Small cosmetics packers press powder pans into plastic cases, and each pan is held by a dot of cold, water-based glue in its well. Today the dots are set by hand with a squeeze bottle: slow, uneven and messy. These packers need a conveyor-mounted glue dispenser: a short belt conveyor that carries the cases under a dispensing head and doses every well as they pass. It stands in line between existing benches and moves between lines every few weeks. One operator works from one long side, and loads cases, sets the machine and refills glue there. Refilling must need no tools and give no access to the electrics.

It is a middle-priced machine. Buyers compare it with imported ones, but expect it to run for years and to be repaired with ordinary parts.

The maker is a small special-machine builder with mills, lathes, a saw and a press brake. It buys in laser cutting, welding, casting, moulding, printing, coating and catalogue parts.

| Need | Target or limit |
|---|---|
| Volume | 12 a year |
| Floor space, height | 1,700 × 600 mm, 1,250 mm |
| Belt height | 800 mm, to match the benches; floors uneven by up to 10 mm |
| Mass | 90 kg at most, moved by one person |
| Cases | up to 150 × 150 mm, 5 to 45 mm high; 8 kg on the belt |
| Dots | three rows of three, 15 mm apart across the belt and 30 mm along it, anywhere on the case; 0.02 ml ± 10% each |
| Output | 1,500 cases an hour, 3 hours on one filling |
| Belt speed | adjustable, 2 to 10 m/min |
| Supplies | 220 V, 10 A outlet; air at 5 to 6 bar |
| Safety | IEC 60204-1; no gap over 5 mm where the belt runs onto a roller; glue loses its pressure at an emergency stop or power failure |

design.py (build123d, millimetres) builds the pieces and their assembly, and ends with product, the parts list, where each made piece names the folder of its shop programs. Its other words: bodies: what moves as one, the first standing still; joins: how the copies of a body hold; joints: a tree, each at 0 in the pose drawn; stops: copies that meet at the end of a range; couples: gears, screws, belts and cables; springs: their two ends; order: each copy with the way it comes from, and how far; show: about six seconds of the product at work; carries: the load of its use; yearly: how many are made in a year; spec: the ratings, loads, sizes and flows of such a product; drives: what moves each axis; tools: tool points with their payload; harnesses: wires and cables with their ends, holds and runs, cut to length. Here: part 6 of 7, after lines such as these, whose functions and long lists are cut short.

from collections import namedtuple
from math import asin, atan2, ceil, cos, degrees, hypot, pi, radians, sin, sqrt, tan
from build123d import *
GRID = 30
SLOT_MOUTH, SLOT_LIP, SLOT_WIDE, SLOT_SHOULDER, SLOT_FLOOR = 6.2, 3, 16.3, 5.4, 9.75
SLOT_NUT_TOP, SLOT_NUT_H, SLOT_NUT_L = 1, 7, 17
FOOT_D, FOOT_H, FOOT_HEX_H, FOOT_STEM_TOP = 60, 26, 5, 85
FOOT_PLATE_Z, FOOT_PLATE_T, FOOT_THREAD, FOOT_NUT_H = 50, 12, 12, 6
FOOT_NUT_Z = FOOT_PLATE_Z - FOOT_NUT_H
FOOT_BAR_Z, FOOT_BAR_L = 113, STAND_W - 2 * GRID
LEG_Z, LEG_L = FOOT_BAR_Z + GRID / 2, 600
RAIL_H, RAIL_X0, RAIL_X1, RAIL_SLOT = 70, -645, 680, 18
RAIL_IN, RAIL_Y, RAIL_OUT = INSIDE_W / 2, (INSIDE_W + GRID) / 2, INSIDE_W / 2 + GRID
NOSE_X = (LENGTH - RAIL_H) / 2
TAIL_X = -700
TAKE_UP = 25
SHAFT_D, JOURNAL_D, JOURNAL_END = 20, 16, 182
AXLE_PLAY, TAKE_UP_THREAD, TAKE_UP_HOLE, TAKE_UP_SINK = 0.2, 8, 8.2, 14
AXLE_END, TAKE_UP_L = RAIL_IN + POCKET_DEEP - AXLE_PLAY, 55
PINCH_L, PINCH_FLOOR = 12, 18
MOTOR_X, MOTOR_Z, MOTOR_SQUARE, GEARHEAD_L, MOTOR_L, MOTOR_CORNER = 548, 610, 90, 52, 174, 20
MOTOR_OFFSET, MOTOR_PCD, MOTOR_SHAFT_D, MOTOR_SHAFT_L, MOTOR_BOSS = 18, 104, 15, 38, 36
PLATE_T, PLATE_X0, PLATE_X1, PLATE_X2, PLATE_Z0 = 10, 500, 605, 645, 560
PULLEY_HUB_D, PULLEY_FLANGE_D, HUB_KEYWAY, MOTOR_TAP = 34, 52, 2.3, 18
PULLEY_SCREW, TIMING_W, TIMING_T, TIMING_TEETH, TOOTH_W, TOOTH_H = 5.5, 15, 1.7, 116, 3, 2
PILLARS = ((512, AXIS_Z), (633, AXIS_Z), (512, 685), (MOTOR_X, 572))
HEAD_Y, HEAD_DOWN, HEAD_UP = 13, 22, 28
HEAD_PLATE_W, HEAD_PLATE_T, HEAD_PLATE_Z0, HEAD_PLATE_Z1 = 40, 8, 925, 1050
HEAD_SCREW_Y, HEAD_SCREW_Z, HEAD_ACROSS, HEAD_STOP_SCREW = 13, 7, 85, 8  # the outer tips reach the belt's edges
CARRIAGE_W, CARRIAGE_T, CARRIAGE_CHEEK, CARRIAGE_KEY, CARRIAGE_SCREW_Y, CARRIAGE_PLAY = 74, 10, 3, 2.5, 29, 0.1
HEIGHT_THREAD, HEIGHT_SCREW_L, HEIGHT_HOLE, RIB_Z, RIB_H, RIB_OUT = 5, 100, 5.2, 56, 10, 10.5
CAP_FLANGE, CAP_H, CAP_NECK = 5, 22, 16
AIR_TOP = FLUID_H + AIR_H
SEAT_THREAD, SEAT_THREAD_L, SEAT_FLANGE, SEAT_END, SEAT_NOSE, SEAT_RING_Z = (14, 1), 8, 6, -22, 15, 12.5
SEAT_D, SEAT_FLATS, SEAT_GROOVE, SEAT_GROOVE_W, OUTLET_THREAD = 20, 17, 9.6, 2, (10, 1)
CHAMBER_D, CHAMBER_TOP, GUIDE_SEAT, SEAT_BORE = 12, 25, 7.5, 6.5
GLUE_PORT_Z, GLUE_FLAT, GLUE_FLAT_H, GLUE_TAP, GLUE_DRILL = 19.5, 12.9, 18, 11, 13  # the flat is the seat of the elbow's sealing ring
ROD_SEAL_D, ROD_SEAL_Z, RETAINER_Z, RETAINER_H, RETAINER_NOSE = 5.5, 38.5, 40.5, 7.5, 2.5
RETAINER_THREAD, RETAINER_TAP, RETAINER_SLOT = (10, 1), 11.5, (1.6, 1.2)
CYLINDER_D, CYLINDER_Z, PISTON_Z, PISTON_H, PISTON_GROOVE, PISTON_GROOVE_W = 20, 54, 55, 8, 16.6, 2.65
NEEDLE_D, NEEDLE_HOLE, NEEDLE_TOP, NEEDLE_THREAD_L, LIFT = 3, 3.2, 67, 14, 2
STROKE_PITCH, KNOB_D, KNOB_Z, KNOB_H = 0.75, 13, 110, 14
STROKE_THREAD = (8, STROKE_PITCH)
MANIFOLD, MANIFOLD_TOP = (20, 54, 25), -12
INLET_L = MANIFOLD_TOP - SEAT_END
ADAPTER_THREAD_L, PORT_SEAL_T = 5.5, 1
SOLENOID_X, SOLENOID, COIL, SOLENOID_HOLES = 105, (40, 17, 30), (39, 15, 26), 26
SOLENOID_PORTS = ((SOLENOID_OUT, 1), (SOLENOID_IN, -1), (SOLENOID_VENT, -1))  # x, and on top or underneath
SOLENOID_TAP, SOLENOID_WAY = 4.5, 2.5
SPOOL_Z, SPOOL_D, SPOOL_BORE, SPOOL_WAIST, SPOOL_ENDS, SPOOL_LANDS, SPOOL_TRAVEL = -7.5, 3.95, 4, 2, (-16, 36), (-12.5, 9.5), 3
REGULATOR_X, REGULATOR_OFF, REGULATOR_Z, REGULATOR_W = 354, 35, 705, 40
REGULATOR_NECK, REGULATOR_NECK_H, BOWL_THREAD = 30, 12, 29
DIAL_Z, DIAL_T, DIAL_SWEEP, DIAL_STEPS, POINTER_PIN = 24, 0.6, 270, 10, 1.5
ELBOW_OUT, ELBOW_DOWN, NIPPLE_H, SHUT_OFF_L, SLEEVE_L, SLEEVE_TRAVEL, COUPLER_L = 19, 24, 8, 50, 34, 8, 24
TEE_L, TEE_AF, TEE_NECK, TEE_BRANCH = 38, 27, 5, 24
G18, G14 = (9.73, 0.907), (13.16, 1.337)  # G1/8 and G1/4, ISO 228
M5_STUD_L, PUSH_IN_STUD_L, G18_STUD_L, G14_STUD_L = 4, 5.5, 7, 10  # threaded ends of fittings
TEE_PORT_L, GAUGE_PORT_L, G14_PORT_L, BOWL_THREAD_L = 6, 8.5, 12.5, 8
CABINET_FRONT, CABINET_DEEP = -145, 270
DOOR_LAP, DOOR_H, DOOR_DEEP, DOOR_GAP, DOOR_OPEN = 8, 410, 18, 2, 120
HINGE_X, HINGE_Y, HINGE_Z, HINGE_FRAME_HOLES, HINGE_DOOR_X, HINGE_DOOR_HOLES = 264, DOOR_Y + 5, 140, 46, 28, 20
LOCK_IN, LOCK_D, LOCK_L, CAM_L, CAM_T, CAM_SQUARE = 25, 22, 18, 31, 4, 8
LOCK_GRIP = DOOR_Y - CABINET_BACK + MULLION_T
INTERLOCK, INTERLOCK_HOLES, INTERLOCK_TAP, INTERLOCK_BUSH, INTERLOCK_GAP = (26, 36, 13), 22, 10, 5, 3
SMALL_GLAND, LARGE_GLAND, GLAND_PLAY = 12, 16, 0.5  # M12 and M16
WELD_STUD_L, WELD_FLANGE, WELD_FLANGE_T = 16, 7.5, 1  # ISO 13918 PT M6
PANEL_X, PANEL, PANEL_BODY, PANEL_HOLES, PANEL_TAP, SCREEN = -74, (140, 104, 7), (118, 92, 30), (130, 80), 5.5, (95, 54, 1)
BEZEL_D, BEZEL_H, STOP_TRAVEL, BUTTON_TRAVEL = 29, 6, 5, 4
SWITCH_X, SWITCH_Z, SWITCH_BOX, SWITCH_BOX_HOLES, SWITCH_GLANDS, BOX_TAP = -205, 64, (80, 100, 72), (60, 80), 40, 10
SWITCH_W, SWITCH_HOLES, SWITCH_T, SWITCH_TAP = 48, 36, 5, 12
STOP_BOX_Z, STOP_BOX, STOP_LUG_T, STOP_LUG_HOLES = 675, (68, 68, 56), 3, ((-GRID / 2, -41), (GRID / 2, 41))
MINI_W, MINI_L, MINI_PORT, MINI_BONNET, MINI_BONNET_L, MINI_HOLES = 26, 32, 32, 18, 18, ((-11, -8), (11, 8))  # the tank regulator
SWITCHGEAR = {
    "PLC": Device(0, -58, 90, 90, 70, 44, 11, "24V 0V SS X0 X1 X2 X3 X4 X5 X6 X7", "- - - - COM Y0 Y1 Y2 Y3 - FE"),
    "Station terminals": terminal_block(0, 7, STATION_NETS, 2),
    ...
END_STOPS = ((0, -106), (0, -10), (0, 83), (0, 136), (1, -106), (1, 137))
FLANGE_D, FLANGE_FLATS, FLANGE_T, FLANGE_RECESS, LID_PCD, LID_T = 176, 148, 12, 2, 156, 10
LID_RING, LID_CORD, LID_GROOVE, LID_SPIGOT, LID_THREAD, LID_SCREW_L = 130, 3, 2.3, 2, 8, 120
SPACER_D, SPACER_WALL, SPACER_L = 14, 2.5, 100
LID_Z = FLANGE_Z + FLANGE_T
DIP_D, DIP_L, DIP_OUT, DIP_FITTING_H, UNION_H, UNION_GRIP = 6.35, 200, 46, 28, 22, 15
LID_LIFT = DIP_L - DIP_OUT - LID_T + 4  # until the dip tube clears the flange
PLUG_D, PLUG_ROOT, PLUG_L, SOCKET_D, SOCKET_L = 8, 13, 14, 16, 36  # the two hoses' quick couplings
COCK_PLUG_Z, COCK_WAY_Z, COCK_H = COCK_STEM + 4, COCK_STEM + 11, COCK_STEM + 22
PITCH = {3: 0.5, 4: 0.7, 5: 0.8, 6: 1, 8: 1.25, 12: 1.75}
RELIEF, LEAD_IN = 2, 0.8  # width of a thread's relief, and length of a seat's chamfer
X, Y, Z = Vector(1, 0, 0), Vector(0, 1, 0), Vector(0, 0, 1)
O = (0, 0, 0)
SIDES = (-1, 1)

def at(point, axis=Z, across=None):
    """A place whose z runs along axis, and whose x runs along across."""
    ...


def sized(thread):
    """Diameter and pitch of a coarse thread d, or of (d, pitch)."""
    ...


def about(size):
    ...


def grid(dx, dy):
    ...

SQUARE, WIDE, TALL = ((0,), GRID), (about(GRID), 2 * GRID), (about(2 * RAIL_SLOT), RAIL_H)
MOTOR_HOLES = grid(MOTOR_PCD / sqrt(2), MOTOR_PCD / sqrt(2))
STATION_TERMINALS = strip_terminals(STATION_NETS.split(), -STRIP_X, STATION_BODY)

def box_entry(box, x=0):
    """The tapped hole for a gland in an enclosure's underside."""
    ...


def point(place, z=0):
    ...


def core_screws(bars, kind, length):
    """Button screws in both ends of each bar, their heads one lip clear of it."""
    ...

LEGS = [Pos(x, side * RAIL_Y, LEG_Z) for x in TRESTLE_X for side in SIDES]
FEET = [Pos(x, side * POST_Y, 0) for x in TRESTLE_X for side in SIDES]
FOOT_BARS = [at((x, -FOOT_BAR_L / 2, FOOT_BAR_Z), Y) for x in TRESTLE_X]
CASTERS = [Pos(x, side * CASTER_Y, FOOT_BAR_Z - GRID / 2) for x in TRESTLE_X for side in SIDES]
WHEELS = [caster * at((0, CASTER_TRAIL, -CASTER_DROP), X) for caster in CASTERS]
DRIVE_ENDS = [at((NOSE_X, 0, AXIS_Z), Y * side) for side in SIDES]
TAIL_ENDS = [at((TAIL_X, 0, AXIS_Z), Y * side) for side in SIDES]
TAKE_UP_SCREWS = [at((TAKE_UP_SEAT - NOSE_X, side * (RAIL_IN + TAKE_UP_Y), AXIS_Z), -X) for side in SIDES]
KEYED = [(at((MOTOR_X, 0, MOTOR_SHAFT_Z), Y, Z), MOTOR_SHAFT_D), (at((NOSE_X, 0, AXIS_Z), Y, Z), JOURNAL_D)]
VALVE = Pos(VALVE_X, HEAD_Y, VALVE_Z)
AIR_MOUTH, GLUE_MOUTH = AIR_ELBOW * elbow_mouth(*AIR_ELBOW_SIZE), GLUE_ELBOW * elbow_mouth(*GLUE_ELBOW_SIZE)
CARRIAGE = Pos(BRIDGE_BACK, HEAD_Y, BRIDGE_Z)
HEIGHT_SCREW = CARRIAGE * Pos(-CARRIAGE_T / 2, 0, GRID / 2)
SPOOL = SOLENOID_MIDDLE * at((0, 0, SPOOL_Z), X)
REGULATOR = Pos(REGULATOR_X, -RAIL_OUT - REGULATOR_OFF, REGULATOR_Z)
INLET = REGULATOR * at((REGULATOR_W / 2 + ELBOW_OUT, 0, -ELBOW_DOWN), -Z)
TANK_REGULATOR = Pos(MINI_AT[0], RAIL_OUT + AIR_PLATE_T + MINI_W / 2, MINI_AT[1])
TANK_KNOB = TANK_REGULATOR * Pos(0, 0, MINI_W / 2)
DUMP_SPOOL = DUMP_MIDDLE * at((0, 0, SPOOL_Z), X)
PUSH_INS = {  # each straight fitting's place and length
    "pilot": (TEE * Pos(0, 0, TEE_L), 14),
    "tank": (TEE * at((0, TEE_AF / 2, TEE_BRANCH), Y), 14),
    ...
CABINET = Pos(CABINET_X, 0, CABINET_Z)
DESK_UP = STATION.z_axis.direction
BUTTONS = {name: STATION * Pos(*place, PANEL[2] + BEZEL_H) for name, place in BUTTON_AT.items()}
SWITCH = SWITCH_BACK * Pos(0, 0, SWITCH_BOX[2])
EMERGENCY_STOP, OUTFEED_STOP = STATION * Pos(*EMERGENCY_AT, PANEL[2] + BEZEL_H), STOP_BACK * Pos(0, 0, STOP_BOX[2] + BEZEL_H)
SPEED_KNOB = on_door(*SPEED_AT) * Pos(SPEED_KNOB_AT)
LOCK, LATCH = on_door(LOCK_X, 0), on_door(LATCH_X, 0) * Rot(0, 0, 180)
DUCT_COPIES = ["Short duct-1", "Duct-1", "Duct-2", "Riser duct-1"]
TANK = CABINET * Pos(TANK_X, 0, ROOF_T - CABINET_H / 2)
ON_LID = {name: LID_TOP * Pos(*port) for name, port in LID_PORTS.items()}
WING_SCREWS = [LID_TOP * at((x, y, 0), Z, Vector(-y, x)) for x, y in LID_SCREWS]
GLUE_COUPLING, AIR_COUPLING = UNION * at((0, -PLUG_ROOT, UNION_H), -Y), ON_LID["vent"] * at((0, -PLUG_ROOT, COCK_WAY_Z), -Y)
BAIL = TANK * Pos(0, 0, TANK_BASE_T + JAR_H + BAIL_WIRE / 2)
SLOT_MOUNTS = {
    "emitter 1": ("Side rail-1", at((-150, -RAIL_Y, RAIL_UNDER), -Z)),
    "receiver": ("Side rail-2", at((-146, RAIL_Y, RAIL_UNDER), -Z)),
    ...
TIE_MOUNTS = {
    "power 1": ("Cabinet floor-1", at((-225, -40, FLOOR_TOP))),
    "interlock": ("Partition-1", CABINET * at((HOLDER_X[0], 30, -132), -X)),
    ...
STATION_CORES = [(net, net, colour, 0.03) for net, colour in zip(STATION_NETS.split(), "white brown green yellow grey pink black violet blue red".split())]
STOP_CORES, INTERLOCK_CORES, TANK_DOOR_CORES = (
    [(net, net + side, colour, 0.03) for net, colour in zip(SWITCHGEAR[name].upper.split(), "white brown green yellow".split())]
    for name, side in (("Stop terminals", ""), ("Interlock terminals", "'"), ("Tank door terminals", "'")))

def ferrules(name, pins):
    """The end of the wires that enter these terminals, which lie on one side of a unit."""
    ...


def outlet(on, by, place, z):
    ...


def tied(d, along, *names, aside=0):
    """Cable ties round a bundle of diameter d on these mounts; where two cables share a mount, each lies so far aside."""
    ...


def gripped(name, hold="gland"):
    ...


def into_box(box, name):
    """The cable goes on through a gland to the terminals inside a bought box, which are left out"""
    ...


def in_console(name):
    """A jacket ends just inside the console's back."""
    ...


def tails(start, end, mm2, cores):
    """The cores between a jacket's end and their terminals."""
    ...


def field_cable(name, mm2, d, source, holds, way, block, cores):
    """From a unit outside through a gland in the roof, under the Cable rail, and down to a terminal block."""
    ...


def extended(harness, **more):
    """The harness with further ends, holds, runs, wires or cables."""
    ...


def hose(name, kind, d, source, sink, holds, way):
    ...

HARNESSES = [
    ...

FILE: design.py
    field_cable("Stop lead", 0.25, 4.8, into_box("Stop box-1", "stop box"),
                gripped("stop box", "box gland") | tied(4.8, Z, "leg") | tied(4.8, X, "far 1", "far 2", "far 3", "far 4", aside=-2.5) | gripped("Stop lead"),
                [20, "box gland", 145, (416, 156, 590), "leg", 175, "far 1", 131, "far 2", 106, "far 3", 106, "far 4",
                 175, (-165, 115, 690), "gland", 130, "rail", 115], "Stop terminals", STOP_CORES),
    extended(field_cable("Station cable", 0.34, 7.4, in_console("station"), gripped("station", "console gland") | gripped("Station cable"),
                         [36, "console gland", 155, (-255, 72, 680), "gland", 94, "rail", 115], "Station terminals", STATION_CORES),
             ends={"buttons": ferrules("Control station", list(STATION_TERMINALS))}, runs=[["unit", 42, "buttons"]], wires=tails("unit", "buttons", 0.34, STATION_CORES)),
    hose("Pilot air tube", "clear PU hose 4x2.5", 4, outlet("Pilot air fitting-1", "fitting", *PUSH_INS["pilot"]), outlet("Solenoid inlet fitting-1", "fitting", *PUSH_INS["inlet"]),
         tied(4, X, "pilot air"), [130, (215, -145, 710), "pilot air", 80]),
    hose("Valve air tube", "clear PU hose 4x2.5", 4, outlet("Solenoid outlet fitting-1", "fitting", *PUSH_INS["outlet"]), outlet("Air elbow-1", "fitting", AIR_MOUTH, 0),
         tied(4, X, "valve air"), [140, (90, -149, 865), "valve air", 350, (-50, -190, 880), (-68, -210, 925), (-67, -150, 947)]),
    hose("Regulator air tube", "clear PU hose 6x4", 6, outlet("Tank air fitting-1", "fitting", *PUSH_INS["tank"]),
         outlet("Tank regulator-1", "fitting", TANK_REGULATOR * at(O, X), MINI_PORT), tied(6, Y, "tank air 1"), [150, "tank air 1", 235, (360, 70, 668), (388, 125, 685)]),
    hose("Dump air tube", "clear PU hose 6x4", 6, outlet("Tank regulator-1", "fitting", TANK_REGULATOR * at(O, -X), MINI_PORT),
         outlet("Dump fitting-1", "fitting", *PUSH_INS["dump inlet"]), {}, [46]),
    # Both hoses leave the lid level and arch freely behind and over the wing screws, so that it can rise with them; they are uncoupled, once the screws are out, to carry it off.
    hose("Tank air tube", "clear PU hose 6x4", 6, outlet("Dump fitting-2", "fitting", *PUSH_INS["dump outlet"]), outlet("Air coupling-1", "fitting", AIR_COUPLING, SOCKET_L),
         gripped("Tank air tube"), [225, (60, 100, 690), "gland", 420, (25, 10, 535), (50, -85, 510), (70, -122, 435)]),
    hose("Glue hose", "white PTFE hose 6.35x4.35", DIP_D, outlet("Glue coupling-1", "fitting", GLUE_COUPLING, SOCKET_L), outlet("Glue elbow-1", "fitting", GLUE_MOUTH, 0),
         gripped("Glue hose") | tied(DIP_D, Z, "glue 1", "glue 2"),
         [405, (5, -122, 440), (-10, -85, 515), (-22, 10, 538), "gland", 150, "glue 1", 2 * RAIL_SLOT, "glue 2", 340, (-35, 200, 860), (-63, 190, 917)]),
]


# ---------------------------------------------------------------- Product

def copies(name, first, last=None):
    """copies("Leg", 4) names the first four, copies("Leg", 3, 4) the third to the fourth."""
    return [f"{name}-{k}" for k in (range(first, last + 1) if last else range(1, first + 1))]


def one(*names):
    return [f"{name}-1" for name in names]


def gauge(k):
    return [f"Gauge {part}-{k}" for part in ("case", "dial", "pointer", "glass")]


def thread(male, size, start, way, length):
    d, pitch = sized(size)
    return {"male": male, "d": d, "pitch": pitch, "from": list(start), "to": list(Vector(start) + way * length)}


def male(size, start, way, length):
    return [thread(True, size, start, way, length)]


def female(size, start, way, length):
    return [thread(False, size, start, way, length)]


def females(size, starts, way, length):
    return [thread(False, size, start, way, length) for start in starts]


def slot_nut_threads(d, holes=(0,), top=SLOT_NUT_TOP):
    return females(d, [(x, 0, -top) for x in holes], -Z, SLOT_NUT_TOP + SLOT_NUT_H - top)


def hub_thread(shaft):
    return female(5, (PULLEY_HUB_D / 2, 0, PULLEY_SCREW), -X, (PULLEY_HUB_D - shaft) / 2 - HUB_KEYWAY)


def made(material, finish, *names, **more):
    return {name: {"folder": name.lower().replace(" ", "_"), "material": material, "finish": finish, **more} for name in names}


def standard(size, *names, **more):
    plated = {"finish": ZINC} if size.startswith("ISO") else {}
    return {name: {"bought": size, **plated, **more} for name in names}


def unit(what, material, finish, grams, *names, **more):
    return {name: {"bought": what, "material": material, "finish": finish, "grams": grams, **more} for name in names}


def put(names, way=None, travel=40, **more):
    names = [names] if isinstance(names, str) else names
    return {"put": names, **({"from": list(way), "travel": travel} if way else {}), **more}


def along_axes(name, places, travel=30, only=None, aside=None):
    """Steps that bring each copy in along its own z, one step for each direction; aside is the way that it comes to that line."""
    ways = {}
    for k, place in enumerate(places, 1):
        if only is None or k in only:
            ways.setdefault(tuple(round(v, 3) + 0 for v in place.z_axis.direction), []).append(f"{name}-{k}")
    return [put(names, path=[list(Vector(way) * travel), list(aside)]) if aside else put(names, way, travel) for way, names in ways.items()]


def group(name, steps, way=None, travel=40, **more):
    return [{"group": name, "steps": steps}, put(f"@{name}", way, travel, **more)]


def trestle_steps(t):
    ends = [(2 * t + 1, -1), (2 * t + 2, 1)]
    steps = [put(f"Foot bar-{t + 1}")]
    for k, side in ends:
        steps += [put(copies("Caster nut", 4 * k - 3, 4 * k), Y * side, 150)]
        nuts = [put(copies("Stop box nut", 2), Z, 110)] if k == len(LEGS) else []
        steps += group(f"leg {k}", [put(f"Leg-{k}"), *nuts, *along_axes("Leg screw", core_screws(LEGS, WIDE, LEG_L), only=range(4 * k - 3, 4 * k + 1))], Y * side, 130)
    steps += along_axes("Foot bar screw", core_screws(FOOT_BARS, WIDE, FOOT_BAR_L), only=range(4 * t + 1, 4 * t + 5))
    for k, side in ends:
        steps += [put([f"Caster {part}-{k}" for part in ("plate", "fork", "wheel")], -Z), put(copies("Caster screw", 4 * k - 3, 4 * k), -Z, 13),
                  put(f"Post-{k}", -Z, 70), put(f"Post cap-{k}", Z), put(f"Foot plate-{k}", -Z), put(copies("Foot plate screw", 2 * k - 1, 2 * k), -Z)]
        steps += group(f"foot {k}", [put([f"Foot pad-{k}", f"Foot stem-{k}"]), put(f"Foot lock nut-{k}", Z, 50)], -Z, 45)
    return group(f"trestle {t + 1}", steps, -Z, 140)


def inside_push_in(name):
    place, length = PUSH_INS[name]
    return point(place, length - 2)


def hinge(name, on, moves, place, axis, **more):
    return {"name": name, "type": "hinge", "on": on, "moves": moves, "at": point(place), "axis": list(axis), **more}


def slide(name, on, moves, place, axis, **more):
    return {**hinge(name, on, moves, place, axis, **more), "type": "slide"}


def screw(name, on, moves, place, axis, **more):
    return {**hinge(name, on, moves, place, axis, **more), "type": "screw"}


STEEL, STAINLESS, ALUMINIUM, BRASS = "mild steel S235", "stainless steel 304", "aluminium 6061-T6", "brass C360"
ANODISED, ZINC, BRIGHT, BLUE, LIGHT, BLACK, GREY = "aluminium", "zinc steel", "stainless steel", "#10b0f0 paint", "#ececec paint", "black plastic", "#9a9da0 plastic"
GEARMOTOR = "speed-control gear motor 220 V 60 W, frame 90, 25:1, with its thermal contact on separate leads"
CASTER = "swivel caster, wheel 60 x 40, 80 kg"
FOOT = "levelling foot M12, base 60"
FILTER = "filter regulator G1/4, 0.5 to 8.5 bar"
GAUGE = "pressure gauge 40, G1/8, 10 bar"
MINI_REGULATOR = "miniature relieving regulator, push-in 6, 0.5 to 4 bar"
SOLENOID_UNIT = "3/2 solenoid valve M5, normally shut, 24 V 4 W, with suppressor"
TOUCH_PANEL = "touch panel 4.3 in, 24 V 5 W"
SPEED_UNIT = "motor speed controller with run capacitor, 220 V 60 W, 90 to 1400 rpm, isolated speed input"
STATION_UNIT = "flush control station: latching emergency stop 2 NC, start, stop, reset and purge buttons, 24 V"
STOP_UNIT = "enclosed latching emergency stop, 2 NC, 24 V"
VENT_UNIT = "3/2 hand valve G1/8 with self-sealing quick coupling, tube 6"
COUPLING_UNIT = "elbow quick coupling, both halves self-sealing, compression and push-in ends for tube 1/4 in"
JAR_UNIT = "jar with wire bail, 1 litre"
SOLENOID_THREADS = [t for x, side in SOLENOID_PORTS for t in female(5, (x, -SOLENOID[1] / 2, side * SOLENOID[2] / 2), Z * -side, SOLENOID_TAP)]
DESK_THREADS = females(3, [(x, y, 0) for x, y in grid(*PANEL_HOLES)], Z, PANEL_TAP)  # in brass inserts, which are drawn as one with the case
M5_STUD, G18_STUD, G14_STUD = male(5, O, -Z, M5_STUD_L), male(G18, O, -Z, G18_STUD_L), male(G14, O, -Z, G14_STUD_L)
HOUSING_THREAD, SPINDLE_THREAD = male((LOCK_D, 1.5), O, -Z, LOCK_L), female(5, (0, 0, 0.2 - LOCK_GRIP - CAM_T), Z, 11.8)
INTERLOCK_THREADS = females(4, [(0, y, 0) for y in about(INTERLOCK_HOLES)], Z, INTERLOCK_TAP)
ON_RAILS = {**{f"{name}-1": device.row for name, device in SWITCHGEAR.items()}, **{f"End stop-{k}": row for k, (row, _) in enumerate(END_STOPS, 1)}}
DUCT_LIDS = [duct.replace("-", " lid-") for duct in DUCT_COPIES]
TAKE_UP_OUT = NOSE_X + TAIL_X
FOOT_TURN = 360 * (FOOT_NUT_Z - FOOT_H - FOOT_HEX_H) / PITCH[FOOT_THREAD]  # levelling range each way; fully up, the machine stands on its casters
WELL_TURN = 48  # degrees of the drive from well to well: 30 mm of belt
WING_TURN = 360 * ((LID_SCREW_L - SPACER_L - LID_T) / PITCH[LID_THREAD] + 1)  # until the tip is a turn clear of the flange
OUT_OF_DOOR = [0, CABINET_DEEP, 0]

product = {
    "name": "Conveyor glue dispenser",
    "yearly": 12,
    "pieces": {
        **made("aluminium 6063-T6", ANODISED, "Leg", "Post", "Foot bar", "Tie", "Stretcher", "Side rail", "Cross member", "Bridge post", "Bridge bar"),
        **made(ALUMINIUM, ANODISED, "Near head block", "Far head block", "Near tail block", "Far tail block", "Side guard"),
        **made(STAINLESS, BRIGHT, "Sensor bracket"),
        **made(ALUMINIUM, ANODISED, "Head plate", threads=female(HEIGHT_THREAD, (HEAD_PLATE_T + CARRIAGE_T / 2, 0, RIB_Z), Z, RIB_H)),
        **made(STEEL, ZINC, "Head carriage", threads=females(6, [(0, side * HEAD_SCREW_Y, HEAD_SCREW_Z) for side in SIDES], -X, CARRIAGE_T)),
        **made(ALUMINIUM, ANODISED, "Air body", threads=female(RETAINER_THREAD, (0, 0, CYLINDER_Z), -Z, RETAINER_TAP)),
        **made(ALUMINIUM, ANODISED, "Motor plate", threads=females(6, [(x - MOTOR_X, 0, z - MOTOR_Z) for x, z in PILLARS], Y, PLATE_T)),
        **made(ALUMINIUM, ANODISED, "Valve cap", threads=female(STROKE_THREAD, (0, 0, AIR_TOP + CAP_H), -Z, 10)),
        **made(BRASS, "brass", "Piston", threads=female(3, O, Z, PISTON_H)),
        **made(STEEL, ZINC, "Foot plate", threads=female(12, O, Z, FOOT_PLATE_T)),
        **made(STEEL, ZINC, "Roller shell", "Drive disc", "Tail hub", "Hanger plate", "Glue air plate"),
        **made("structural steel S355", ZINC, "Drive shaft"),
        **made("steel C45", ZINC, "Tail axle"),
        **made("free-cutting steel 11SMnPb30", ZINC, "Guard pillar", threads=male(6, (0, 0, -2), -Z, 8)),
        **made("steel DC01", LIGHT, "Guard back", "Guard band", "Guard face", "Console back", "Console hood", "Console end", "Console cover"),
        **made("steel DC01", "black paint", "Nip guard"),
        **made("aluminium 5052-H32", ANODISED, "Tail cover", "Cover strip"),
        **made("steel DC01", BLUE, "Cabinet shell", "Cabinet roof", "Cabinet floor", "Partition", "Mullion", "Cable rail", "Control door", "Tank door"),
        **made(STEEL, BLUE, "Plate boss", "Frame hinge bar", "Door hinge bar"),
        **made(STEEL, "#58565a paint", "Regulator bracket"),
        **made("galvanised steel DX51D", ZINC, "Mounting plate", "Interlock holder"),
        **made(STAINLESS, BRIGHT, "Slider bed", "Tank base", "Tank shell", "Tank flange", "Tank lid", "Lid handle", "Dip tube"),
        **made("stainless steel 303", BRIGHT, "Fluid body",
               threads=female(SEAT_THREAD, O, Z, SEAT_THREAD_L) + female(G18, (-GLUE_FLAT, 0, GLUE_PORT_Z), X, GLUE_FLAT - CHAMBER_D / 2)),
        **made("stainless steel 303", BRIGHT, "Valve seat",
               threads=male(SEAT_THREAD, (0, 0, RELIEF), Z, 5) + male(OUTLET_THREAD, (0, 0, SEAT_END), Z, -SEAT_END - SEAT_FLANGE - RELIEF)),
        **made("stainless steel 303", BRIGHT, "Stroke screw", threads=male(STROKE_THREAD, (0, 0, NEEDLE_TOP + LIFT), Z, KNOB_Z - NEEDLE_TOP - LIFT - RELIEF)),
        **made("stainless steel 303", BRIGHT, "Manifold", threads=female(OUTLET_THREAD, (0, 0, MANIFOLD[2]), -Z, INLET_L + 1)),
        **made("stainless steel 420", BRIGHT, "Needle", threads=male(3, (0, 0, NEEDLE_TOP), -Z, NEEDLE_THREAD_L)),
        **made("spring steel", "steel", "Valve spring"),
        **made("PEEK", "#c9b99a plastic", "Seat insert", "Needle guide"),
        **made(BRASS, "brass", "Seal retainer", threads=male(RETAINER_THREAD, (0, 0, RETAINER_NOSE), Z, RETAINER_H - RETAINER_NOSE)),
        **made("acetal (POM)", "#eeeee4 plastic", "Guide"),
        **made("foam", "black rubber", "Door gasket"),
        **made("PET", BLACK, "Beam mask"),
        **made(STEEL, ZINC, "Lid spacer"),

        **standard("ISO7380 M6x20", "Leg screw", "Foot bar screw", "Tie screw", "Stretcher screw", "Cross member screw", "Gearmotor screw"),
        **standard("ISO7380 M6x16", "Hanger screw", "Nip guard screw", "Tail cover screw"),
        **standard("ISO7380 M6x12", "Stand gusset screw", "Caster screw", "Block screw", "Motor plate screw", "Bridge gusset screw", "Mounting plate screw",
                   "Regulator bracket screw", "Frame earth screw", "Glue air plate screw"),
        **standard("ISO7380 M6x10", "Bed screw", "Console screw", "Sensor bracket screw"),
        **standard("ISO7380 M6x8", "Tank screw"),
        **standard("ISO7380 M5x10", "Guard screw", "Cam screw"),
        **standard("ISO7380 M4x16", "Switch screw"),
        **standard("ISO7380 M4x10", "Hinge screw", "Switch box screw", "Stop box screw", "Interlock screw", "Speed controller screw"),
        **standard("ISO7380 M4x6", "DIN rail screw", "Duct screw", "Interlock holder screw", "Console cover screw"),
        **standard("ISO7380 M3x14", "Sensor screw"),
        **standard("ISO7380 M3x6", "Touch panel screw", "Station screw"),
        **standard("ISO10642 M6x25", "Foot plate screw"),
        **standard("ISO10642 M5x16", "Guide screw", "Side guard screw"),
        **standard("ISO4762 M6x20", "Carriage screw"),
        **standard("ISO4762 M6x16", "Head clamp screw"),
        **standard("ISO4762 M4x20", "Solenoid screw", "Dump valve screw"),
        **standard("ISO4762 M4x12", "Valve mount screw"),
        **standard("ISO4762 M3x35", "Fluid body screw"),
        **standard("ISO4762 M3x30", "Tank regulator screw"),
        **standard("ISO4762 M3x12", "Valve cap screw"),
        **standard("ISO4026 M6x8", "Head stop screw"),
        **standard("ISO4026 M5x6", "Pulley set screw"),  # fitted with thread locker, as are the screws of gearmotor, guard and cams
        **standard("ISO7380 M5x6", "Manifold plug", material=STAINLESS, finish=BRIGHT),
        **standard("NYLON M5", "Port sealing washer"),
        **standard("ISO4035 M12", "Foot lock nut"),
        **standard("ISO4035 M10x1", "Manifold lock nut"),
        **standard("ISO4035 M8x0.75", "Stroke lock nut"),
        **standard("ISO4035 M12x1.5", "Small gland nut"),
        **standard("ISO4035 M16x1.5", "Large gland nut"),
        **standard("ISO4032 M6", "Earth nut", "Earth top nut"),
        **standard("ISO7040 M5", "Height screw nut"),  # set just clear of the carriage, as the screw's collar
        **standard("ISO4032 M4", "Speed controller nut", "Clamp nut"),
        **standard("ISO4032 M3", "Piston nut"),  # jams the piston on the needle; anaerobic sealant closes that thread
        **standard("ISO7089 M6", "Head washer"),
        **standard("CLINCH M4", "Mounting plate nut", "Interlock holder nut", "Console cover nut"),
        **standard("STUD M4x10", "Clamp stud"),  # self-clinching; the head sinks flush into the sheet and is not drawn
        **standard("GLAND M12", "Lead gland", "Cable gland", "Small gland"),
        **standard("GLAND M16", "Large gland"),
        **standard("BEARING 6003", "Bearing inner ring", "Bearing outer ring"),
        **standard("ORING 9.5x1.5", "Seat O-ring", material="rubber FKM"),
        **standard("ORING 2.8x1.5", "Needle O-ring", material="rubber NBR"),
        **standard("ORING 16.3x2", "Piston O-ring", material="rubber NBR"),
        **standard("ORING 130x3", "Lid O-ring", material="rubber FKM"),

        **unit("slot nut I6, M6", STEEL, ZINC, 6, "Stand gusset nut", "Caster nut", "Bed nut", "Block nut", "Motor plate nut", "Bridge gusset nut", "Sensor bracket nut",
               "Regulator bracket nut", "Hanger nut", "Head stop nut", "Tail cover nut", "Console nut", "Glue air plate nut", threads=slot_nut_threads(6)),
        **unit("slot nut I6, M5", STEEL, ZINC, 6, "Guide nut", "Side guard nut", threads=slot_nut_threads(5)),
        **unit("slot nut I6, M4", STEEL, ZINC, 7, "Solenoid nut", "Stop box nut", threads=slot_nut_threads(4)),
        **unit("flat slot bar I6, 74 long, 2 x M6", STEEL, ZINC, 25, "Head slot nut", threads=slot_nut_threads(6, about(2 * CARRIAGE_SCREW_Y), SLOT_LIP)),
        **unit("die-cast corner bracket for 30 profile", "aluminium A380", "#8f9092 paint", 20, "Stand gusset", "Bridge gusset"),
        **unit("profile end cap 30 x 60", "PA6", "#3c3c3e plastic", 6, "Post cap"),
        **unit("profile end cap 30 x 30", "PA6", "#3c3c3e plastic", 3, "Bridge cap"),
        **unit(FOOT, "PA6", "#38383a plastic", 60, "Foot pad"),
        **unit(FOOT, STEEL, ZINC, 70, "Foot stem", threads=male(FOOT_THREAD, (0, 0, FOOT_STEM_TOP), -Z, FOOT_STEM_TOP - FOOT_H - FOOT_HEX_H)),
        **unit(CASTER, STEEL, ZINC, 130, "Caster plate"),
        **unit(CASTER, STEEL, "#d0d0ce paint", 190, "Caster fork"),
        **unit(CASTER, "PA6", "#48484a plastic", 120, "Caster wheel"),
        **unit("circlip DIN 471 17 x 1", "spring steel", "blackened steel", 1, "Circlip", flexible=True),
        **unit("circlip DIN 472 14 x 1", "spring steel", "blackened steel", 0.5, "Screw keeper", flexible=True),
        **unit("fully threaded socket cap screw M8 x 55, 8.8", "bolt steel 23MnB4", ZINC, 24, "Take-up screw", threads=male(TAKE_UP_THREAD, O, -Z, TAKE_UP_L)),
        **unit("fully threaded socket cap screw M5 x 100, 8.8", "bolt steel 23MnB4", ZINC, 14, "Height screw", threads=male(HEIGHT_THREAD, O, -Z, HEIGHT_SCREW_L)),
        **unit("set screw with brass tip M6 x 12", STEEL, "blackened steel", 2, "Take-up lock screw", threads=male(6, O, -Z, PINCH_L)),
        **unit("parallel key DIN 6885 A 5 x 5 x 20", "steel C45", "steel", 4, "Key"),
        **unit("weld stud ISO 13918 PT M6 x 16", STEEL, "copper", 3.5, "Earth stud", threads=male(6, (0, 0, WELD_FLANGE_T), Z, WELD_STUD_L - WELD_FLANGE_T)),
        **unit("serrated lock washer DIN 6798 A 6.4", "spring steel", ZINC, 0.3, "Earth washer", "Frame earth washer"),
        **unit("washer ISO 7093 M5", STEEL, ZINC, 1.5, "Cam washer"),
        **unit("lock washer DIN 7980 M3", "spring steel", ZINC, 0.1, "Sensor washer"),  # drawn pressed flat and closed
        **unit("slotted shim 14 x 18 x 1 for M6, from a set of 0.5 to 1.5", STAINLESS, BRIGHT, 1.5, "Bed shim", "Nip guard shim"),
        **unit("conveyor belt, PVC on polyester, 200 x 2, 3040 round, with spiral lace and pin", "rubber", "#98d09a plastic", 1530, "Conveyor belt"),
        **unit("timing belt 580-5M-15", "rubber CR", "black rubber", 35, "Timing belt"),
        **unit("timing pulley 30-5M-15, keyed bore 15", ALUMINIUM, ANODISED, 95, "Motor pulley", threads=hub_thread(MOTOR_SHAFT_D)),
        **unit("timing pulley 30-5M-15, keyed bore 16", ALUMINIUM, ANODISED, 95, "Roller pulley", threads=hub_thread(JOURNAL_D)),
        **unit(GEARMOTOR, "aluminium A380", "#929394 paint", 4000, "Gearmotor case", threads=females(6, [(x, 0, z) for x, z in MOTOR_HOLES], -Y, MOTOR_TAP)),
        **unit(GEARMOTOR, "steel C45", "steel", 80, "Gearmotor shaft"),
        **unit("through-beam emitter 24 V 0.4 W", "PBT-GF30", "#8c8a88 plastic", 15, "Beam emitter"),
        **unit("through-beam receiver 24 V 0.5 W, PNP", "PBT-GF30", "#8c8a88 plastic", 15, "Beam receiver"),
        **unit("U-cup lip seal 3 x 7 x 3", "rubber FKM", "black rubber", 0.15, "Lip seal"),
        **unit("sealing ring 4 x 8 x 3.6", "rubber FKM", "black rubber", 0.15, "Manifold seal"),
        **unit("push-in elbow M5, tube 4", "PBT-GF30", GREY, 4, "Air elbow", threads=M5_STUD),
        **unit("swivel elbow G1/8 with FKM sealing ring, tube 1/4 in", "PP", GREY, 6, "Glue elbow", threads=male(G18, O, -Z, PUSH_IN_STUD_L)),
        **unit("Luer lock adapter M5", STAINLESS, BRIGHT, 5, "Luer adapter", threads=male(5, O, Z, ADAPTER_THREAD_L)),
        **unit("Luer lock dispensing tip, 16 gauge x 13", "PP", "#b9b9a6 plastic", 0.5, "Dispensing tip"),
        **unit(SOLENOID_UNIT, "aluminium A380", "#707276 paint", 45, "Solenoid valve", "Dump valve", threads=SOLENOID_THREADS),
        **unit(SOLENOID_UNIT, "stainless steel 430", BRIGHT, 3, "Solenoid spool", "Dump spool"),
        **unit(SOLENOID_UNIT, "PBT-GF30", "#303032 plastic", 55, "Solenoid coil", "Dump coil"),
        **unit("push-in fitting M5, tube 4, long", BRASS, "#8a8c92 paint", 5, "Solenoid outlet fitting", threads=M5_STUD),
        **unit("push-in fitting M5, tube 4", BRASS, "#55585e paint", 4, "Solenoid inlet fitting", threads=M5_STUD),
        **unit("push-in fitting M5, tube 6", BRASS, "chrome", 6, "Dump fitting", threads=M5_STUD),
        **unit("silencer M5", "HDPE", "#55585e plastic", 1, "Silencer", threads=M5_STUD),
        **unit(FILTER, "aluminium A380", "black paint", 160, "Regulator body",
               threads=[t for side in SIDES for t in female(G14, (side * REGULATOR_W / 2, 0, 0), X * -side, G14_PORT_L)] + female(G18, (0, -REGULATOR_W / 2, 0), Y, GAUGE_PORT_L)
               + male((REGULATOR_NECK, 1.5), (0, 0, REGULATOR_W / 2), Z, REGULATOR_NECK_H) + female((BOWL_THREAD, 1.5), (0, 0, -REGULATOR_W / 2), Z, BOWL_THREAD_L + 1)),
        **unit(FILTER, "acetal (POM)", BLACK, 15, "Regulator knob"),

        **unit(FILTER, "PC", "#a2a2aa plastic", 25, "Regulator bowl", threads=male((BOWL_THREAD, 1.5), O, Z, BOWL_THREAD_L)),
        **unit("ring nut M30 x 1.5", "acetal (POM)", "#7a2026 plastic", 3, "Regulator ring nut", threads=female((REGULATOR_NECK, 1.5), O, Z, 9)),
        **unit(GAUGE, "ABS", BLACK, 43, "Gauge case", threads=G18_STUD),
        **unit(GAUGE, "aluminium 5052-H32", "#f0f0f0 paint", 2, "Gauge dial"),
        **unit(GAUGE, "aluminium 5052-H32", "black paint", 0.1, "Gauge pointer"),
        **unit(GAUGE, "acrylic", "clear", 3, "Gauge glass"),
        **unit("street elbow G1/4", "brass CW617N", "brass", 45, "Inlet elbow", threads=male(G14, O, -X, G14_STUD_L) + female(G14, (ELBOW_OUT, 0, -ELBOW_DOWN), Z, G14_PORT_L)),
        **unit("hexagon nipple G1/4", BRASS, "brass", 35, "Inlet nipple", threads=G14_STUD + male(G14, (0, 0, NIPPLE_H), Z, G14_STUD_L)),
        **unit("3/2 sleeve valve G1/4", BRASS, "chrome", 55, "Shut-off body", threads=female(G14, O, Z, G14_PORT_L) + female(G14, (0, 0, SHUT_OFF_L), -Z, G14_PORT_L)),
        **unit("3/2 sleeve valve G1/4", ALUMINIUM, "#0a78f0 paint", 18, "Shut-off sleeve"),
        **unit("coupler plug G1/4", STEEL, ZINC, 22, "Coupler plug", threads=G14_STUD),
        **unit("run tee G1/4, 2 x G1/8", BRASS, "brass", 120, "Outlet tee",
               threads=G14_STUD + female(G18, (0, 0, TEE_L), -Z, TEE_PORT_L) + female(G18, (0, TEE_AF / 2, TEE_BRANCH), -Y, TEE_PORT_L)),
        **unit("push-in fitting G1/8, tube 4", BRASS, "chrome", 10, "Pilot air fitting", threads=male(G18, O, -Z, PUSH_IN_STUD_L)),
        **unit("push-in fitting G1/8, tube 6", BRASS, "chrome", 10, "Tank air fitting", threads=male(G18, O, -Z, PUSH_IN_STUD_L)),
        **unit("cabinet hinge, stop at 120 degrees", "zinc", "black paint", 45, "Hinge base"),
        **unit("cabinet hinge, stop at 120 degrees", "zinc", "black paint", 30, "Hinge leaf"),
        **unit("quarter-turn lock, square key 7", "zinc", "chrome", 35, "Lock housing", threads=HOUSING_THREAD),
        **unit("quarter-turn lock, square key 7", "zinc", "chrome", 20, "Lock spindle", threads=SPINDLE_THREAD),
        **unit("quarter-turn latch with wing knob", "zinc", "chrome", 35, "Latch housing", threads=HOUSING_THREAD),
        **unit("quarter-turn latch with wing knob", "zinc", "black paint", 70, "Latch knob", threads=SPINDLE_THREAD),
        **unit("coded magnetic safety switch, two contacts, 24 V 0.5 A", "PBT-GF30", "red plastic", 25, "Interlock switch", threads=INTERLOCK_THREADS),
        **unit("coded magnet 26 x 36 x 13", "PBT-GF30", "red plastic", 25, "Interlock magnet", threads=INTERLOCK_THREADS),
        **unit("ramped cam for quarter-turn locks, square 8", STEEL, ZINC, 18, "Lock cam"),
        **unit("thin nut M22 x 1.5", STEEL, ZINC, 10, "Lock nut", threads=female((LOCK_D, 1.5), O, Z, 5)),
        **unit("top-hat rail 35 x 7.5 x 250", "galvanised steel DX51D", ZINC, 85, "DIN rail"),
        **unit("slotted duct 25 x 60 x 100", "PVC", GREY, 22, "Short duct"),
        **unit("duct lid 25 x 100", "PVC", GREY, 6, "Short duct lid"),
        **unit("slotted duct 25 x 60 x 240", "PVC", GREY, 52, "Duct"),
        **unit("duct lid 25 x 240", "PVC", GREY, 15, "Duct lid"),
        **unit("slotted duct 25 x 60 x 340", "PVC", GREY, 70, "Riser duct"),
        **unit("duct lid 25 x 340", "PVC", GREY, 21, "Riser duct lid"),
        **unit("circuit breaker, 2 poles, C6, 230 V", "PA6 V0", "white plastic", 210, "Circuit breaker"),
        **unit("power supply 230 V to 24 V 36 W, class II", "PC V0", GREY, 120, "Power supply"),
        **unit("contactor 9 A with mirror contact, coil 24 V 3 W", "PA6 V0", "white plastic", 220, "Contactor"),
        **unit("safety relay 24 V 2 W, two channels, three contacts", "PA6 V0", "yellow plastic", 180, "Safety relay"),
        **unit("relay with socket and diode, 8 A, coil 24 V 0.5 W", "PA6 V0", BLACK, 60, "Run relay"),
        **unit("fuse terminal, 1.6 A", "PA6 V0", BLACK, 20, "Fuse terminal"),
        **unit("PLC 24 V 6 W, 8 inputs, 4 isolated short-circuit-proof PNP outputs with clamp diodes, analogue output, RS-485 port with 24 V, screen terminals",
               "PC-ABS V0", "#45484c plastic", 260, "PLC"),
        **unit("two-tier terminal block, 10 x 2.5 mm2", "PA6 V0", GREY, 70, "Station terminals"),
        **unit("two-tier terminal block, 8 x 2.5 mm2", "PA6 V0", GREY, 56, "Motor terminals"),
        **unit("two-tier terminal block, 4 x 2.5 mm2", "PA6 V0", GREY, 28, "Interlock terminals", "Stop terminals", "Tank door terminals"),
        **unit("terminal block, 5 x 2.5 mm2", "PA6 V0", GREY, 40, "Sensor terminals"),
        **unit("terminal block, 2 x 2.5 mm2", "PA6 V0", GREY, 16, "Solenoid terminals", "Dump terminals"),
        **unit("earth terminal block, 5 x 2.5 mm2, bridged, and bonded to its rail", "PA6 V0", "#7fb52a plastic", 60, "Earth terminals"),
        **unit("distribution terminal block, 12 x 1.5 mm2", "PA6 V0", "red plastic", 45, "Plus block"),
        **unit("distribution terminal block, 16 x 1.5 mm2", "PA6 V0", "blue plastic", 50, "Minus block"),
        **unit("end stop for top-hat rail", "PA6 V0", GREY, 7, "End stop"),
        **unit("self-adhesive cable tie mount 19 x 19", "PA6", "white plastic", 1.5, "Tie mount"),
        **unit("cable tie mount for slot I6", "PA6", "#c8c8ca plastic", 1.7, "Slot mount"),
        **unit("P-clip 12, hole M4", "PA6", BLACK, 1, "Loom clamp"),
        **unit("P-clip 5, hole M4", "PA6", BLACK, 0.6, "Speed cable clamp"),
        **unit("toothed earthing slot nut I6, M6", STEEL, ZINC, 6, "Frame earth nut", threads=slot_nut_threads(6)),
        **unit(TOUCH_PANEL, "PC-ABS V0", "#2c2e30 plastic", 260, "Touch panel", threads=DESK_THREADS),
        **unit(TOUCH_PANEL, "glass", "#16283c plastic", 13, "Touch panel glass"),
        **unit(SPEED_UNIT, "ABS V0", "#d9d6cc plastic", 260, "Speed controller"),
        **unit(SPEED_UNIT, "ABS V0", BLACK, 5, "Speed knob"),
        **unit("enclosed load switch, 2 poles and earth terminal, 230 V 20 A, IP65", "PC V0", "#c8c9c4 plastic", 260, "Main switch",
               threads=females(4, [(x, y, SWITCH_BOX[2]) for x, y in grid(SWITCH_HOLES, SWITCH_HOLES)], -Z, SWITCH_TAP)
               + females(4, [(x, y, 0) for x, y in grid(*SWITCH_BOX_HOLES)], Z, BOX_TAP)
               + females((LARGE_GLAND, 1.5), [box_entry(SWITCH_BOX, x).position for x in about(SWITCH_GLANDS)], -Y, BOX_TAP)),
        **unit("lockable switch operator 48 x 48", "PA6", "yellow plastic", 14, "Switch plate"),
        **unit("lockable switch operator 48 x 48", "PA6", "red plastic", 12, "Switch handle"),
        **unit(STATION_UNIT, "PC-ABS V0", "yellow plastic", 280, "Control station", threads=DESK_THREADS),
        **unit(STATION_UNIT, "PA6", "red plastic", 18, "Emergency stop button"),
        **unit(STATION_UNIT, "PA6", "green plastic", 6, "Start button"),
        **unit(STATION_UNIT, "PA6", BLACK, 6, "Stop button"),
        **unit(STATION_UNIT, "PA6", "blue plastic", 6, "Reset button"),
        **unit(STATION_UNIT, "PA6", "white plastic", 6, "Purge button"),
        **unit(STOP_UNIT, "PC-ABS V0", "yellow plastic", 130, "Stop box", threads=female((SMALL_GLAND, 1.5), box_entry(STOP_BOX).position, -Y, BOX_TAP)),
        **unit(STOP_UNIT, "PA6", "red plastic", 18, "Outfeed emergency stop button"),
        **unit(MINI_REGULATOR, "aluminium A380", "#b4b6b8 paint", 60, "Tank regulator", threads=female(G18, (0, MINI_W / 2, 0), -Y, GAUGE_PORT_L)),
        **unit(MINI_REGULATOR, "acetal (POM)", BLACK, 6, "Tank regulator knob"),
        **unit("relief valve G1/8, 4.5 bar", BRASS, "brass", 30, "Relief valve", threads=G18_STUD),
        **unit("bored-through compression fitting G1/8 with sealing ring, tube 1/4 in", "stainless steel 316", BRIGHT, 25, "Dip tube fitting", threads=G18_STUD),
        **unit(COUPLING_UNIT, "stainless steel 316", BRIGHT, 35, "Dip tube union", "Glue coupling"),
        **unit(VENT_UNIT, BRASS, "chrome", 65, "Vent valve", threads=G18_STUD),
        **unit(VENT_UNIT, BRASS, "chrome", 30, "Air coupling"),
        **unit(VENT_UNIT, "acetal (POM)", "red plastic", 7, "Vent valve knob"),
        **unit("wing screw M8 x 120, wings as DIN 316", STEEL, ZINC, 60, "Wing screw", threads=male(LID_THREAD, O, -Z, LID_SCREW_L)),
        **unit(JAR_UNIT, "HDPE", "white plastic", 60, "Glue jar"),
        **unit(JAR_UNIT, STAINLESS, BRIGHT, 7, "Jar bail"),
    },
    "bodies": {
        "frame": one("Stretcher"),
        "motor shaft": one("Gearmotor shaft", "Key", "Motor pulley", "Pulley set screw"),
        "drive roller": one("Drive shaft", "Roller shell", "Roller pulley") + ["Key-2", "Pulley set screw-2"] + copies("Drive disc", 2) + copies("Bearing inner ring", 2),
        "tail axle": one("Tail axle") + copies("Bearing inner ring", 3, 4) + copies("Circlip", 2),
        "tail roller": ["Roller shell-2"] + copies("Tail hub", 2) + copies("Bearing outer ring", 3, 4),
        **{f"take-up screw {k}": [f"Take-up screw-{k}"] for k in (1, 2)},
        "head clamp": one("Head carriage", "Head slot nut") + copies("Carriage screw", 2) + copies("Head clamp screw", 2) + copies("Head washer", 2),
        "height screw": one("Height screw", "Height screw nut"),
        "head": one("Head plate", "Air body", "Fluid body", "Valve seat", "Seat insert", "Needle guide", "Seat O-ring", "Lip seal", "Needle O-ring", "Seal retainer",
                    "Valve spring", "Valve cap", "Stroke lock nut", "Air elbow", "Glue elbow", "Manifold lock nut", "Manifold", "Manifold seal", "Manifold plug")
        + copies("Valve cap screw", 4) + copies("Fluid body screw", 4) + copies("Valve mount screw", 2)
        + copies("Port sealing washer", 4) + copies("Luer adapter", 3) + copies("Dispensing tip", 3),
        "needle": one("Needle", "Piston", "Piston O-ring", "Piston nut"),
        "stroke screw": one("Stroke screw"),
        "spool": one("Solenoid spool"),
        "dump spool": one("Dump spool"),
        "sleeve": one("Shut-off sleeve"),
        "regulator knob": one("Regulator knob"),
        "tank knob": one("Tank regulator knob"),
        "tank lid": one("Tank lid", "Lid handle", "Dip tube fitting", "Dip tube", "Dip tube union", "Glue coupling", "Vent valve", "Air coupling", "Relief valve") + gauge(3),
        "vent knob": one("Vent valve knob"),
        **{f"wing screw {k}": [f"Wing screw-{k}", f"Lid spacer-{k}"] for k in range(1, 5)},
        "bail": one("Jar bail"),
        "control door": one("Control door", "Door hinge bar", "Lock housing", "Lock nut", "Speed controller", "Interlock magnet")
        + ["Tie mount-3", "Tie mount-4", "Loom clamp-2", "Speed cable clamp-2"] + copies("Clamp stud", 3, 4) + copies("Clamp nut", 3, 4)
        + [f"Earth {part}-2" for part in ("stud", "nut", "washer", "top nut")] + copies("Hinge leaf", 2) + copies("Hinge screw", 9, 12)
        + copies("Interlock screw", 3, 4) + copies("Speed controller screw", 2) + copies("Speed controller nut", 2),
        "lock": one("Lock spindle", "Lock cam", "Cam washer", "Cam screw"),
        "tank door": one("Tank door", "Latch housing") + ["Door hinge bar-2", "Lock nut-2", "Interlock magnet-2"] + copies("Hinge leaf", 3, 4) + copies("Hinge screw", 13, 16)
        + copies("Interlock screw", 7, 8),
        "latch": ["Latch knob-1", "Lock cam-2", "Cam washer-2", "Cam screw-2"],
        "switch handle": one("Switch handle"),
        "speed knob": one("Speed knob"),
        "emergency button": one("Emergency stop button"),
        "outfeed emergency button": one("Outfeed emergency stop button"),
        **{f"{name} button": one(f"{name.capitalize()} button") for name in BUTTONS},
        **{f"foot {k}": [f"Foot pad-{k}", f"Foot stem-{k}"] for k in range(1, 5)},
        **{f"foot nut {k}": [f"Foot lock nut-{k}"] for k in range(1, 5)},
        **{f"fork {k}": [f"Caster fork-{k}"] for k in range(1, 5)},
        **{f"wheel {k}": [f"Caster wheel-{k}"] for k in range(1, 5)},
    },
    "joins": [
        # The caps' pegs have crush ribs, and are drawn smooth
        *[[f"Post cap-{k}", f"Post-{k}", "press"] for k in range(1, 5)],
        *[[cap, "Bridge bar-1", "press"] for cap in copies("Bridge cap", 2)],
        *[[disc, other, "press"] for disc in copies("Drive disc", 2) for other in one("Roller shell", "Drive shaft")],  # each fit carries over 150 N m
        *[[hub, "Roller shell-2", "press"] for hub in copies("Tail hub", 2)],
        *[[ring, "Drive shaft-1", "press"] for ring in copies("Bearing inner ring", 2)],
        *[[ring, hub, "press"] for ring, hub in zip(copies("Bearing outer ring", 3, 4), copies("Tail hub", 2))],
        # Seams are TIG: fillets on tank and bosses, stitches on guard, console and hinge bars; the earth studs are stud-welded before coating.
        # The seams of cabinet and doors run through, fill the corner reliefs and are ground flush under the gasket; no bead is drawn
        # A gauge's pointer turns with the pressure; its movement is left out, and it sits on a fixed pin
        *[[f"Gauge {part}-{k}", f"Gauge case-{k}", how] for k in (1, 2, 3) for part, how in (("dial", "glue"), ("pointer", "press"), ("glass", "press"))],
        ["Touch panel glass-1", "Touch panel-1", "glue"],
        *[[mask, sensor, "glue"] for mask, sensor in zip(copies("Beam mask", 2), one("Beam emitter", "Beam receiver"))],
        ["Guard face-1", "Guard band-1", "weld"],
        *[[piece, "Valve seat-1", "press"] for piece in one("Seat insert", "Needle guide")],
        *[[f"Dispensing tip-{k}", f"Luer adapter-{k}", "press"] for k in (1, 2, 3)],  # the cone seals and grips; the lugs in the collar's thread bear the glue's pressure
        *[[piece, "Cabinet shell-1", "weld"] for piece in one("Cabinet roof", "Cabinet floor", "Partition", "Cable rail") + copies("Plate boss", 4)],
        *[["Partition-1", panel, "weld"] for panel in one("Cabinet roof", "Cabinet floor", "Cable rail", "Mullion")],
        *[[bar, panel, "weld"] for bar in copies("Frame hinge bar", 2) for panel in one("Cabinet shell", "Cabinet roof", "Cabinet floor")],
        *[[bar, door, "weld"] for bar, door in zip(copies("Door hinge bar", 2), one("Control door", "Tank door"))],
        *[[end, sheet, "weld"] for end in copies("Console end", 2) for sheet in one("Console back", "Console hood")],
        ["Console hood-1", "Console back-1", "weld"],
        *[[nut, "Mounting plate-1", "press"] for nut in copies("Mounting plate nut", 12)],
        *[[f"Interlock holder nut-{k}", f"Interlock holder-{(k + 1) // 2}", "press"] for k in range(1, 5)],
        *[[f"Console cover nut-{k}", "Console back-1" if k < 3 else "Console hood-1", "press"] for k in range(1, 5)],
        *[[stud, sheet, "weld"] for stud, sheet in zip(copies("Earth stud", 2), one("Cabinet shell", "Control door"))],
        *[[f"Clamp stud-{k}", "Cabinet floor-1" if k < 3 else "Control door-1", "press"] for k in range(1, 5)],
        ["Door gasket-1", "Cabinet shell-1", "glue"],  # it also sticks to mullion, roof and floor
        *[[device, f"DIN rail-{row + 1}", "snap"] for device, row in ON_RAILS.items()],
        *[[lid, duct, "snap"] for lid, duct in zip(DUCT_LIDS, DUCT_COPIES)],
        *[[f"Tie mount-{k}", sheet, "glue"] for k, (sheet, _) in enumerate(TIE_MOUNTS.values(), 1)],
        *[[f"Slot mount-{k}", bar, "snap"] for k, (bar, _) in enumerate(SLOT_MOUNTS.values(), 1)],
        *[["Tank shell-1", piece, "weld"] for piece in one("Tank base", "Tank flange")],
        ["Lid handle-1", "Tank lid-1", "weld"],
        *[[f"Lid spacer-{k}", f"Wing screw-{k}", "glue"] for k in range(1, 5)],  # epoxy keeps it on its screw; the lid's load bears on its ends
        *[[fitting, "Dip tube-1", "crimp"] for fitting in one("Dip tube fitting", "Dip tube union")],  # their nuts swage ferrules onto it
        ["Glue jar-1", "Tank base-1", "rests"],
    ],
    # Motor plate, guide, bridge and sensor brackets are also set along the rails' slots, and the raised lid and the jar are carried out through the door;
    # these moves have no joints
    "joints": [
        hinge("belt drive", "frame", "motor shaft", KEYED[0][0] * Pos(0, 0, RAIL_OUT), Y),
        hinge("drive roller", "frame", "drive roller", DRIVE_ENDS[1], Y),
        slide("take-up", "frame", "tail axle", TAIL_ENDS[1], -X, range=[TAKE_UP_OUT - TAKE_UP, TAKE_UP_OUT]),
        hinge("tail roller", "tail axle", "tail roller", TAIL_ENDS[1], Y),
        *[hinge(f"take-up screw {k}", "frame", f"take-up screw {k}", place, X, holds_by=[f"Take-up lock screw-{k}", f"Take-up screw-{k}"])
          for k, place in enumerate(TAKE_UP_SCREWS, 1)],
        slide("head across", "frame", "head clamp", CARRIAGE, Y, range=[-HEAD_ACROSS - HEAD_Y, HEAD_ACROSS - HEAD_Y], holds_by=one("Head slot nut", "Bridge bar")),
        slide("head height", "head clamp", "head", CARRIAGE * Pos(-CARRIAGE_T, 0, 0), Z, range=[-HEAD_DOWN, HEAD_UP], holds_by=one("Head washer", "Head plate")),
        hinge("height screw", "head clamp", "height screw", HEIGHT_SCREW * Pos(0, 0, -GRID / 2), -Z),
        slide("needle", "head", "needle", VALVE * Pos(0, 0, PISTON_Z), Z, range=[0, LIFT]),
        screw("stroke screw", "head", "stroke screw", VALVE * Pos(0, 0, AIR_TOP + CAP_H), -Z, pitch=STROKE_PITCH, range=[0, 360 * LIFT / STROKE_PITCH],
              holds_by=one("Stroke lock nut", "Stroke screw")),
        slide("pilot air", "frame", "spool", SPOOL, X, range=[0, SPOOL_TRAVEL]),
        slide("tank air", "frame", "dump spool", DUMP_SPOOL, -Z, range=[0, SPOOL_TRAVEL]),
        slide("air shut-off", "frame", "sleeve", INLET * Pos(0, 0, NIPPLE_H + SHUT_OFF_L / 2), -Z, range=[0, SLEEVE_TRAVEL], holds_by=one("Shut-off sleeve", "Shut-off body")),
        hinge("air pressure", "frame", "regulator knob", REGULATOR * Pos(0, 0, REGULATOR_W), Z),
        hinge("tank pressure", "frame", "tank knob", TANK_KNOB * Pos(0, 0, MINI_BONNET_L / 2), Z),
        hinge("tank vent", "tank lid", "vent knob", ON_LID["vent"] * Pos(0, 0, COCK_WAY_Z), Z, range=[0, 90], holds_by=one("Vent valve knob", "Vent valve")),
        *[screw(f"wing screw {k}", "frame", f"wing screw {k}", place * Pos(0, 0, -LID_T), Z, pitch=PITCH[LID_THREAD], range=[0, WING_TURN], comes_out=True)
          for k, place in enumerate(WING_SCREWS, 1)],
        slide("tank lid", "frame", "tank lid", TANK * Pos(0, 0, LID_Z), Z, range=[0, LID_LIFT], comes_out=True, holds_by="hand",
              after={f"wing screw {k}": WING_TURN for k in range(1, 5)}),
        hinge("jar bail", "frame", "bail", BAIL, -Y, slack=True),
        hinge("control door", "frame", "control door", CABINET * Pos(-HINGE_X, HINGE_Y, 0), Z, range=[0, DOOR_OPEN], after={"door lock": 90}),
        hinge("door lock", "control door", "lock", LOCK, Y, range=[0, 90], holds_by=one("Lock spindle", "Lock housing")),
        hinge("tank door", "frame", "tank door", CABINET * Pos(HINGE_X, HINGE_Y, 0), -Z, range=[0, DOOR_OPEN], after={"door latch": 90}),
        hinge("door latch", "tank door", "latch", LATCH, -Y, range=[0, 90], holds_by=one("Latch knob", "Latch housing")),
        hinge("main switch", "frame", "switch handle", SWITCH, Y, range=[0, 90], holds_by=one("Switch handle", "Switch plate")),
        # The buttons' springs, and the emergency stops' latches with their twist to release, lie inside their units and are left out
        slide("emergency stop", "frame", "emergency button", EMERGENCY_STOP, -DESK_UP, range=[0, STOP_TRAVEL]),
        slide("outfeed emergency stop", "frame", "outfeed emergency button", OUTFEED_STOP, -Y, range=[0, STOP_TRAVEL]),
        *[slide(name, "frame", f"{name} button", place, -DESK_UP, range=[0, BUTTON_TRAVEL]) for name, place in BUTTONS.items()],
        hinge("belt speed", "control door", "speed knob", SPEED_KNOB, -Y, range=list(about(DIAL_SWEEP)), holds_by=one("Speed knob", "Speed controller")),
        *[screw(f"foot {k}", "frame", f"foot {k}", foot * Pos(0, 0, FOOT_PLATE_Z), Z, pitch=PITCH[FOOT_THREAD], range=[-FOOT_TURN, FOOT_TURN],
                after={f"foot nut {k}": FOOT_TURN}) for k, foot in enumerate(FEET, 1)],
        *[screw(f"foot nut {k}", f"foot {k}", f"foot nut {k}", foot * Pos(0, 0, FOOT_NUT_Z), -Z, pitch=PITCH[FOOT_THREAD], range=[0, FOOT_TURN]) for k, foot in enumerate(FEET, 1)],
        *[hinge(f"swivel {k}", "frame", f"fork {k}", caster, Z) for k, caster in enumerate(CASTERS, 1)],
        *[hinge(f"wheel {k}", f"fork {k}", f"wheel {k}", wheel, X) for k, wheel in enumerate(WHEELS, 1)],
    ],
